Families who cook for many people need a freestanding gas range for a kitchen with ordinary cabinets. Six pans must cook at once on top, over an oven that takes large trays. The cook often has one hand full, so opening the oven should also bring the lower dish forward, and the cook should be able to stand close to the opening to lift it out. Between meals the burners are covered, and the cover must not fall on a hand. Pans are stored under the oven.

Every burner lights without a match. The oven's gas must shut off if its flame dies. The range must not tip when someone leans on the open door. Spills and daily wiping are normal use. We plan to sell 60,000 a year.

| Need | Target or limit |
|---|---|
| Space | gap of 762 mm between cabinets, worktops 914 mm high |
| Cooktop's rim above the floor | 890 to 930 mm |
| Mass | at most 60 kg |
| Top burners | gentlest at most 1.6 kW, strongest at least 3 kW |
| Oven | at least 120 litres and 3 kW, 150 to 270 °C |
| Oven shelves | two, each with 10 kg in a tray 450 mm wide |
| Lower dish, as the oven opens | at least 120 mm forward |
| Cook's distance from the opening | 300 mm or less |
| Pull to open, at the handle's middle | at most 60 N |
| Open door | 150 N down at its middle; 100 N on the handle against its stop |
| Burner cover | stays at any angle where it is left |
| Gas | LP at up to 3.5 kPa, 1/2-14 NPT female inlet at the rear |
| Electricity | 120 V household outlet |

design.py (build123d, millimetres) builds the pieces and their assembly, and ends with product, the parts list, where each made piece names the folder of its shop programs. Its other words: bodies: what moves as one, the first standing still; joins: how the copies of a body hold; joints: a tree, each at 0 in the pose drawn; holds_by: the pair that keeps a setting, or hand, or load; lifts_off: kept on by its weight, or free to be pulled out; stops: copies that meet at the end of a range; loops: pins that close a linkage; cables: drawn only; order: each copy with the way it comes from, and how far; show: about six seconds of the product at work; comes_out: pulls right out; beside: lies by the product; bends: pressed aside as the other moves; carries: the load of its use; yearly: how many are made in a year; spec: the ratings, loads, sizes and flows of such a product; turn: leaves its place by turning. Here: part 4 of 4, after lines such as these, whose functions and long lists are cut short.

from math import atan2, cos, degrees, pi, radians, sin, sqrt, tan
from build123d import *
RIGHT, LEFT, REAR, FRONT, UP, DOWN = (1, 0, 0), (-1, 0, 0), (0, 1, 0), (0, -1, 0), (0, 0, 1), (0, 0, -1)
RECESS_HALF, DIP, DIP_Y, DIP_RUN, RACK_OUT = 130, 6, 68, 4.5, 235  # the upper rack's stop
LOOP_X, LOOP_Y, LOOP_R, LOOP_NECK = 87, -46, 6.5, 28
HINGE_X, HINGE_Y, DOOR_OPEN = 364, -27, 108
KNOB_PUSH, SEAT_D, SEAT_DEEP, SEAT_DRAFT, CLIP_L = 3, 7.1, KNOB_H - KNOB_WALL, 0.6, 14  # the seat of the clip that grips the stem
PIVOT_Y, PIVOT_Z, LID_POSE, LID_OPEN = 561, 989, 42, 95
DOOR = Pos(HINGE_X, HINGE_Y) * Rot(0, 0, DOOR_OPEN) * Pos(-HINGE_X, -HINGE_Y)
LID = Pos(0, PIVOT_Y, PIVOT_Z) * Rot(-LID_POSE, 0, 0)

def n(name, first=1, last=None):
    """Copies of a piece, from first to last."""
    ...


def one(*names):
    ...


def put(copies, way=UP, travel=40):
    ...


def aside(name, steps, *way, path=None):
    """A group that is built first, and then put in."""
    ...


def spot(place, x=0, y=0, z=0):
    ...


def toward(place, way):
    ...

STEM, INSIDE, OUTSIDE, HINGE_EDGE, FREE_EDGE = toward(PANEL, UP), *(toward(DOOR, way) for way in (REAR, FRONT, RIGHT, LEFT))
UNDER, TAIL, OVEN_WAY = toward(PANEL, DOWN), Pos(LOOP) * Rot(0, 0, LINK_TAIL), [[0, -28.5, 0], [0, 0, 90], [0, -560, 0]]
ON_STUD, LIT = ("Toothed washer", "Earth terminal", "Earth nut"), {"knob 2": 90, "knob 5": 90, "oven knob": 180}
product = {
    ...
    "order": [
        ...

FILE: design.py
        *aside("lid", [
            put(one("Lid glass")), put(n("Lid bed", 1), toward(LID, FRONT)), put(one("Lid strip"), toward(LID, FRONT)), put(n("Lid bumper", 1, 2), toward(LID, DOWN)),
            put(n("Lid bed", 2), toward(LID, REAR)), put(one("Lid rail"), toward(LID, REAR)), put(n("Lid leaf", 1, 2), toward(LID, REAR)),
            put(one("Left lid brake", "Left brake shaft"), LEFT, 130), put(one("Left post"), LEFT), put(n("Lid washer", 1), LEFT), put(n("Lid bolt", 1), LEFT),
            put(one("Lid brake", "Brake shaft"), RIGHT, 130), put(one("Right post"), RIGHT), put(n("Lid washer", 2), RIGHT), put(n("Lid bolt", 2), RIGHT)], REAR, 60),
        put(n("Back screw", 7, 12), REAR), put(one("Gasket"), FRONT),
        *aside("floor", [put(one("Oven floor")), put(one("Flame spreader"), DOWN)], path=OVEN_WAY[1:]),
        *aside("upper rack", [put(one("Upper rack frame")), put(one("Cross wire")), put(n("Rack wire", 1, 10))],
               path=[[0, 5 - RACK_OUT, 0], [0, 0, DIP + 0.5], [0, -330, 0]]),
        *aside("lower rack", [
            put(one("Lower rack frame")), put(one("Loop wire")), put(n("Rack wire", 11, 19)), put(n("Rack guide", 1, 4), DOWN), put(n("Guide tie", 1, 2)),
            {"put": one("Link"), "turn": {"at": spot(TAIL, LOOP_R), "axis": toward(TAIL, REAR), "angle": -90}, "from": DOWN, "travel": 40}], FRONT, 420),

        *aside("door", [
            put(one("Door panel")), put(one("Hinge stile", "Catch stile"), INSIDE), put(one("Stile plate"), FREE_EDGE), put(one("Door header", "Door fin"), INSIDE),
            put(n("Door nut", 1, 6), HINGE_EDGE), put(n("Door nut", 7, 12), FREE_EDGE),
            *({"put": n("Door nut", k, k + 1), "path": [toward(DOOR, (x, 0, 0)), toward(DOOR, (0, 40, 0))]} for k, x in ((13, 40), (15, -40))),
            put(n("Door bumper", 1, 2), INSIDE), put(n("Top corner", 1, 2)),
            *aside("sill", [put(one("Door sill")), put(n("Sill pin", 1, 2))], DOWN, 60), put(one("Striker"), FREE_EDGE),
            put(n("Door screw", 1, 2) + n("Door screw", 5, 6) + n("Sill screw", 1, 2), FREE_EDGE),
            put(n("Handle screw", 1, 2), INSIDE),  # they guide the outer pane, which reaches its beds only the right way up
            put(n("Pane bed", 3, 6) + n("Handle washer", 3, 4), OUTSIDE), put(one("Outer pane"), OUTSIDE), put(n("Handle washer", 1, 2), OUTSIDE),
            put(one("Handle"), OUTSIDE), put(n("Pane bed", 1, 2), INSIDE), put(one("Inner pane"), INSIDE),
            put(n("Pane clip", 1, 4), INSIDE), put(n("Door screw", 7, 10), INSIDE), put(one("Link eye"), HINGE_EDGE, 100),
            put(n("Door screw", 3, 4) + n("Sill screw", 3, 6), HINGE_EDGE)], path=[[0, 0, -20], [200, -300, 0]]),
        put(one("Thrust washer"), DOWN), put(one("Lower hinge"), DOWN), put(n("Hinge bolt", 1, 2), FRONT),
        *aside("drawer", [put(one("Drawer front")), put(one("Drawer pan"), REAR), put(one("Drawer pull"), FRONT)], FRONT, 520), put(one("Anti-tip bracket"), REAR),
    ],
    "show": [
        {"move": {"lid": LID_OPEN - LID_POSE}, "seconds": 1},
        {"move": {f"{knob}.slide": -KNOB_PUSH for knob in LIT}, "seconds": 0.3},
        {"move": {f"{knob}.turn": turn for knob, turn in LIT.items()}, "seconds": 0.8},
        {"move": {"button": 2.5}, "seconds": 0.3},
        {"move": {"button": 0, **{f"{knob}.slide": 0 for knob in LIT}}, "seconds": 0.3},
        {"move": {"door": -DOOR_OPEN}, "seconds": 1.5},
        {"move": {"door": 0}, "seconds": 1.5},
        {"move": {"drawer": 250, "upper rack": 150}, "seconds": 0.8},
    ],
}
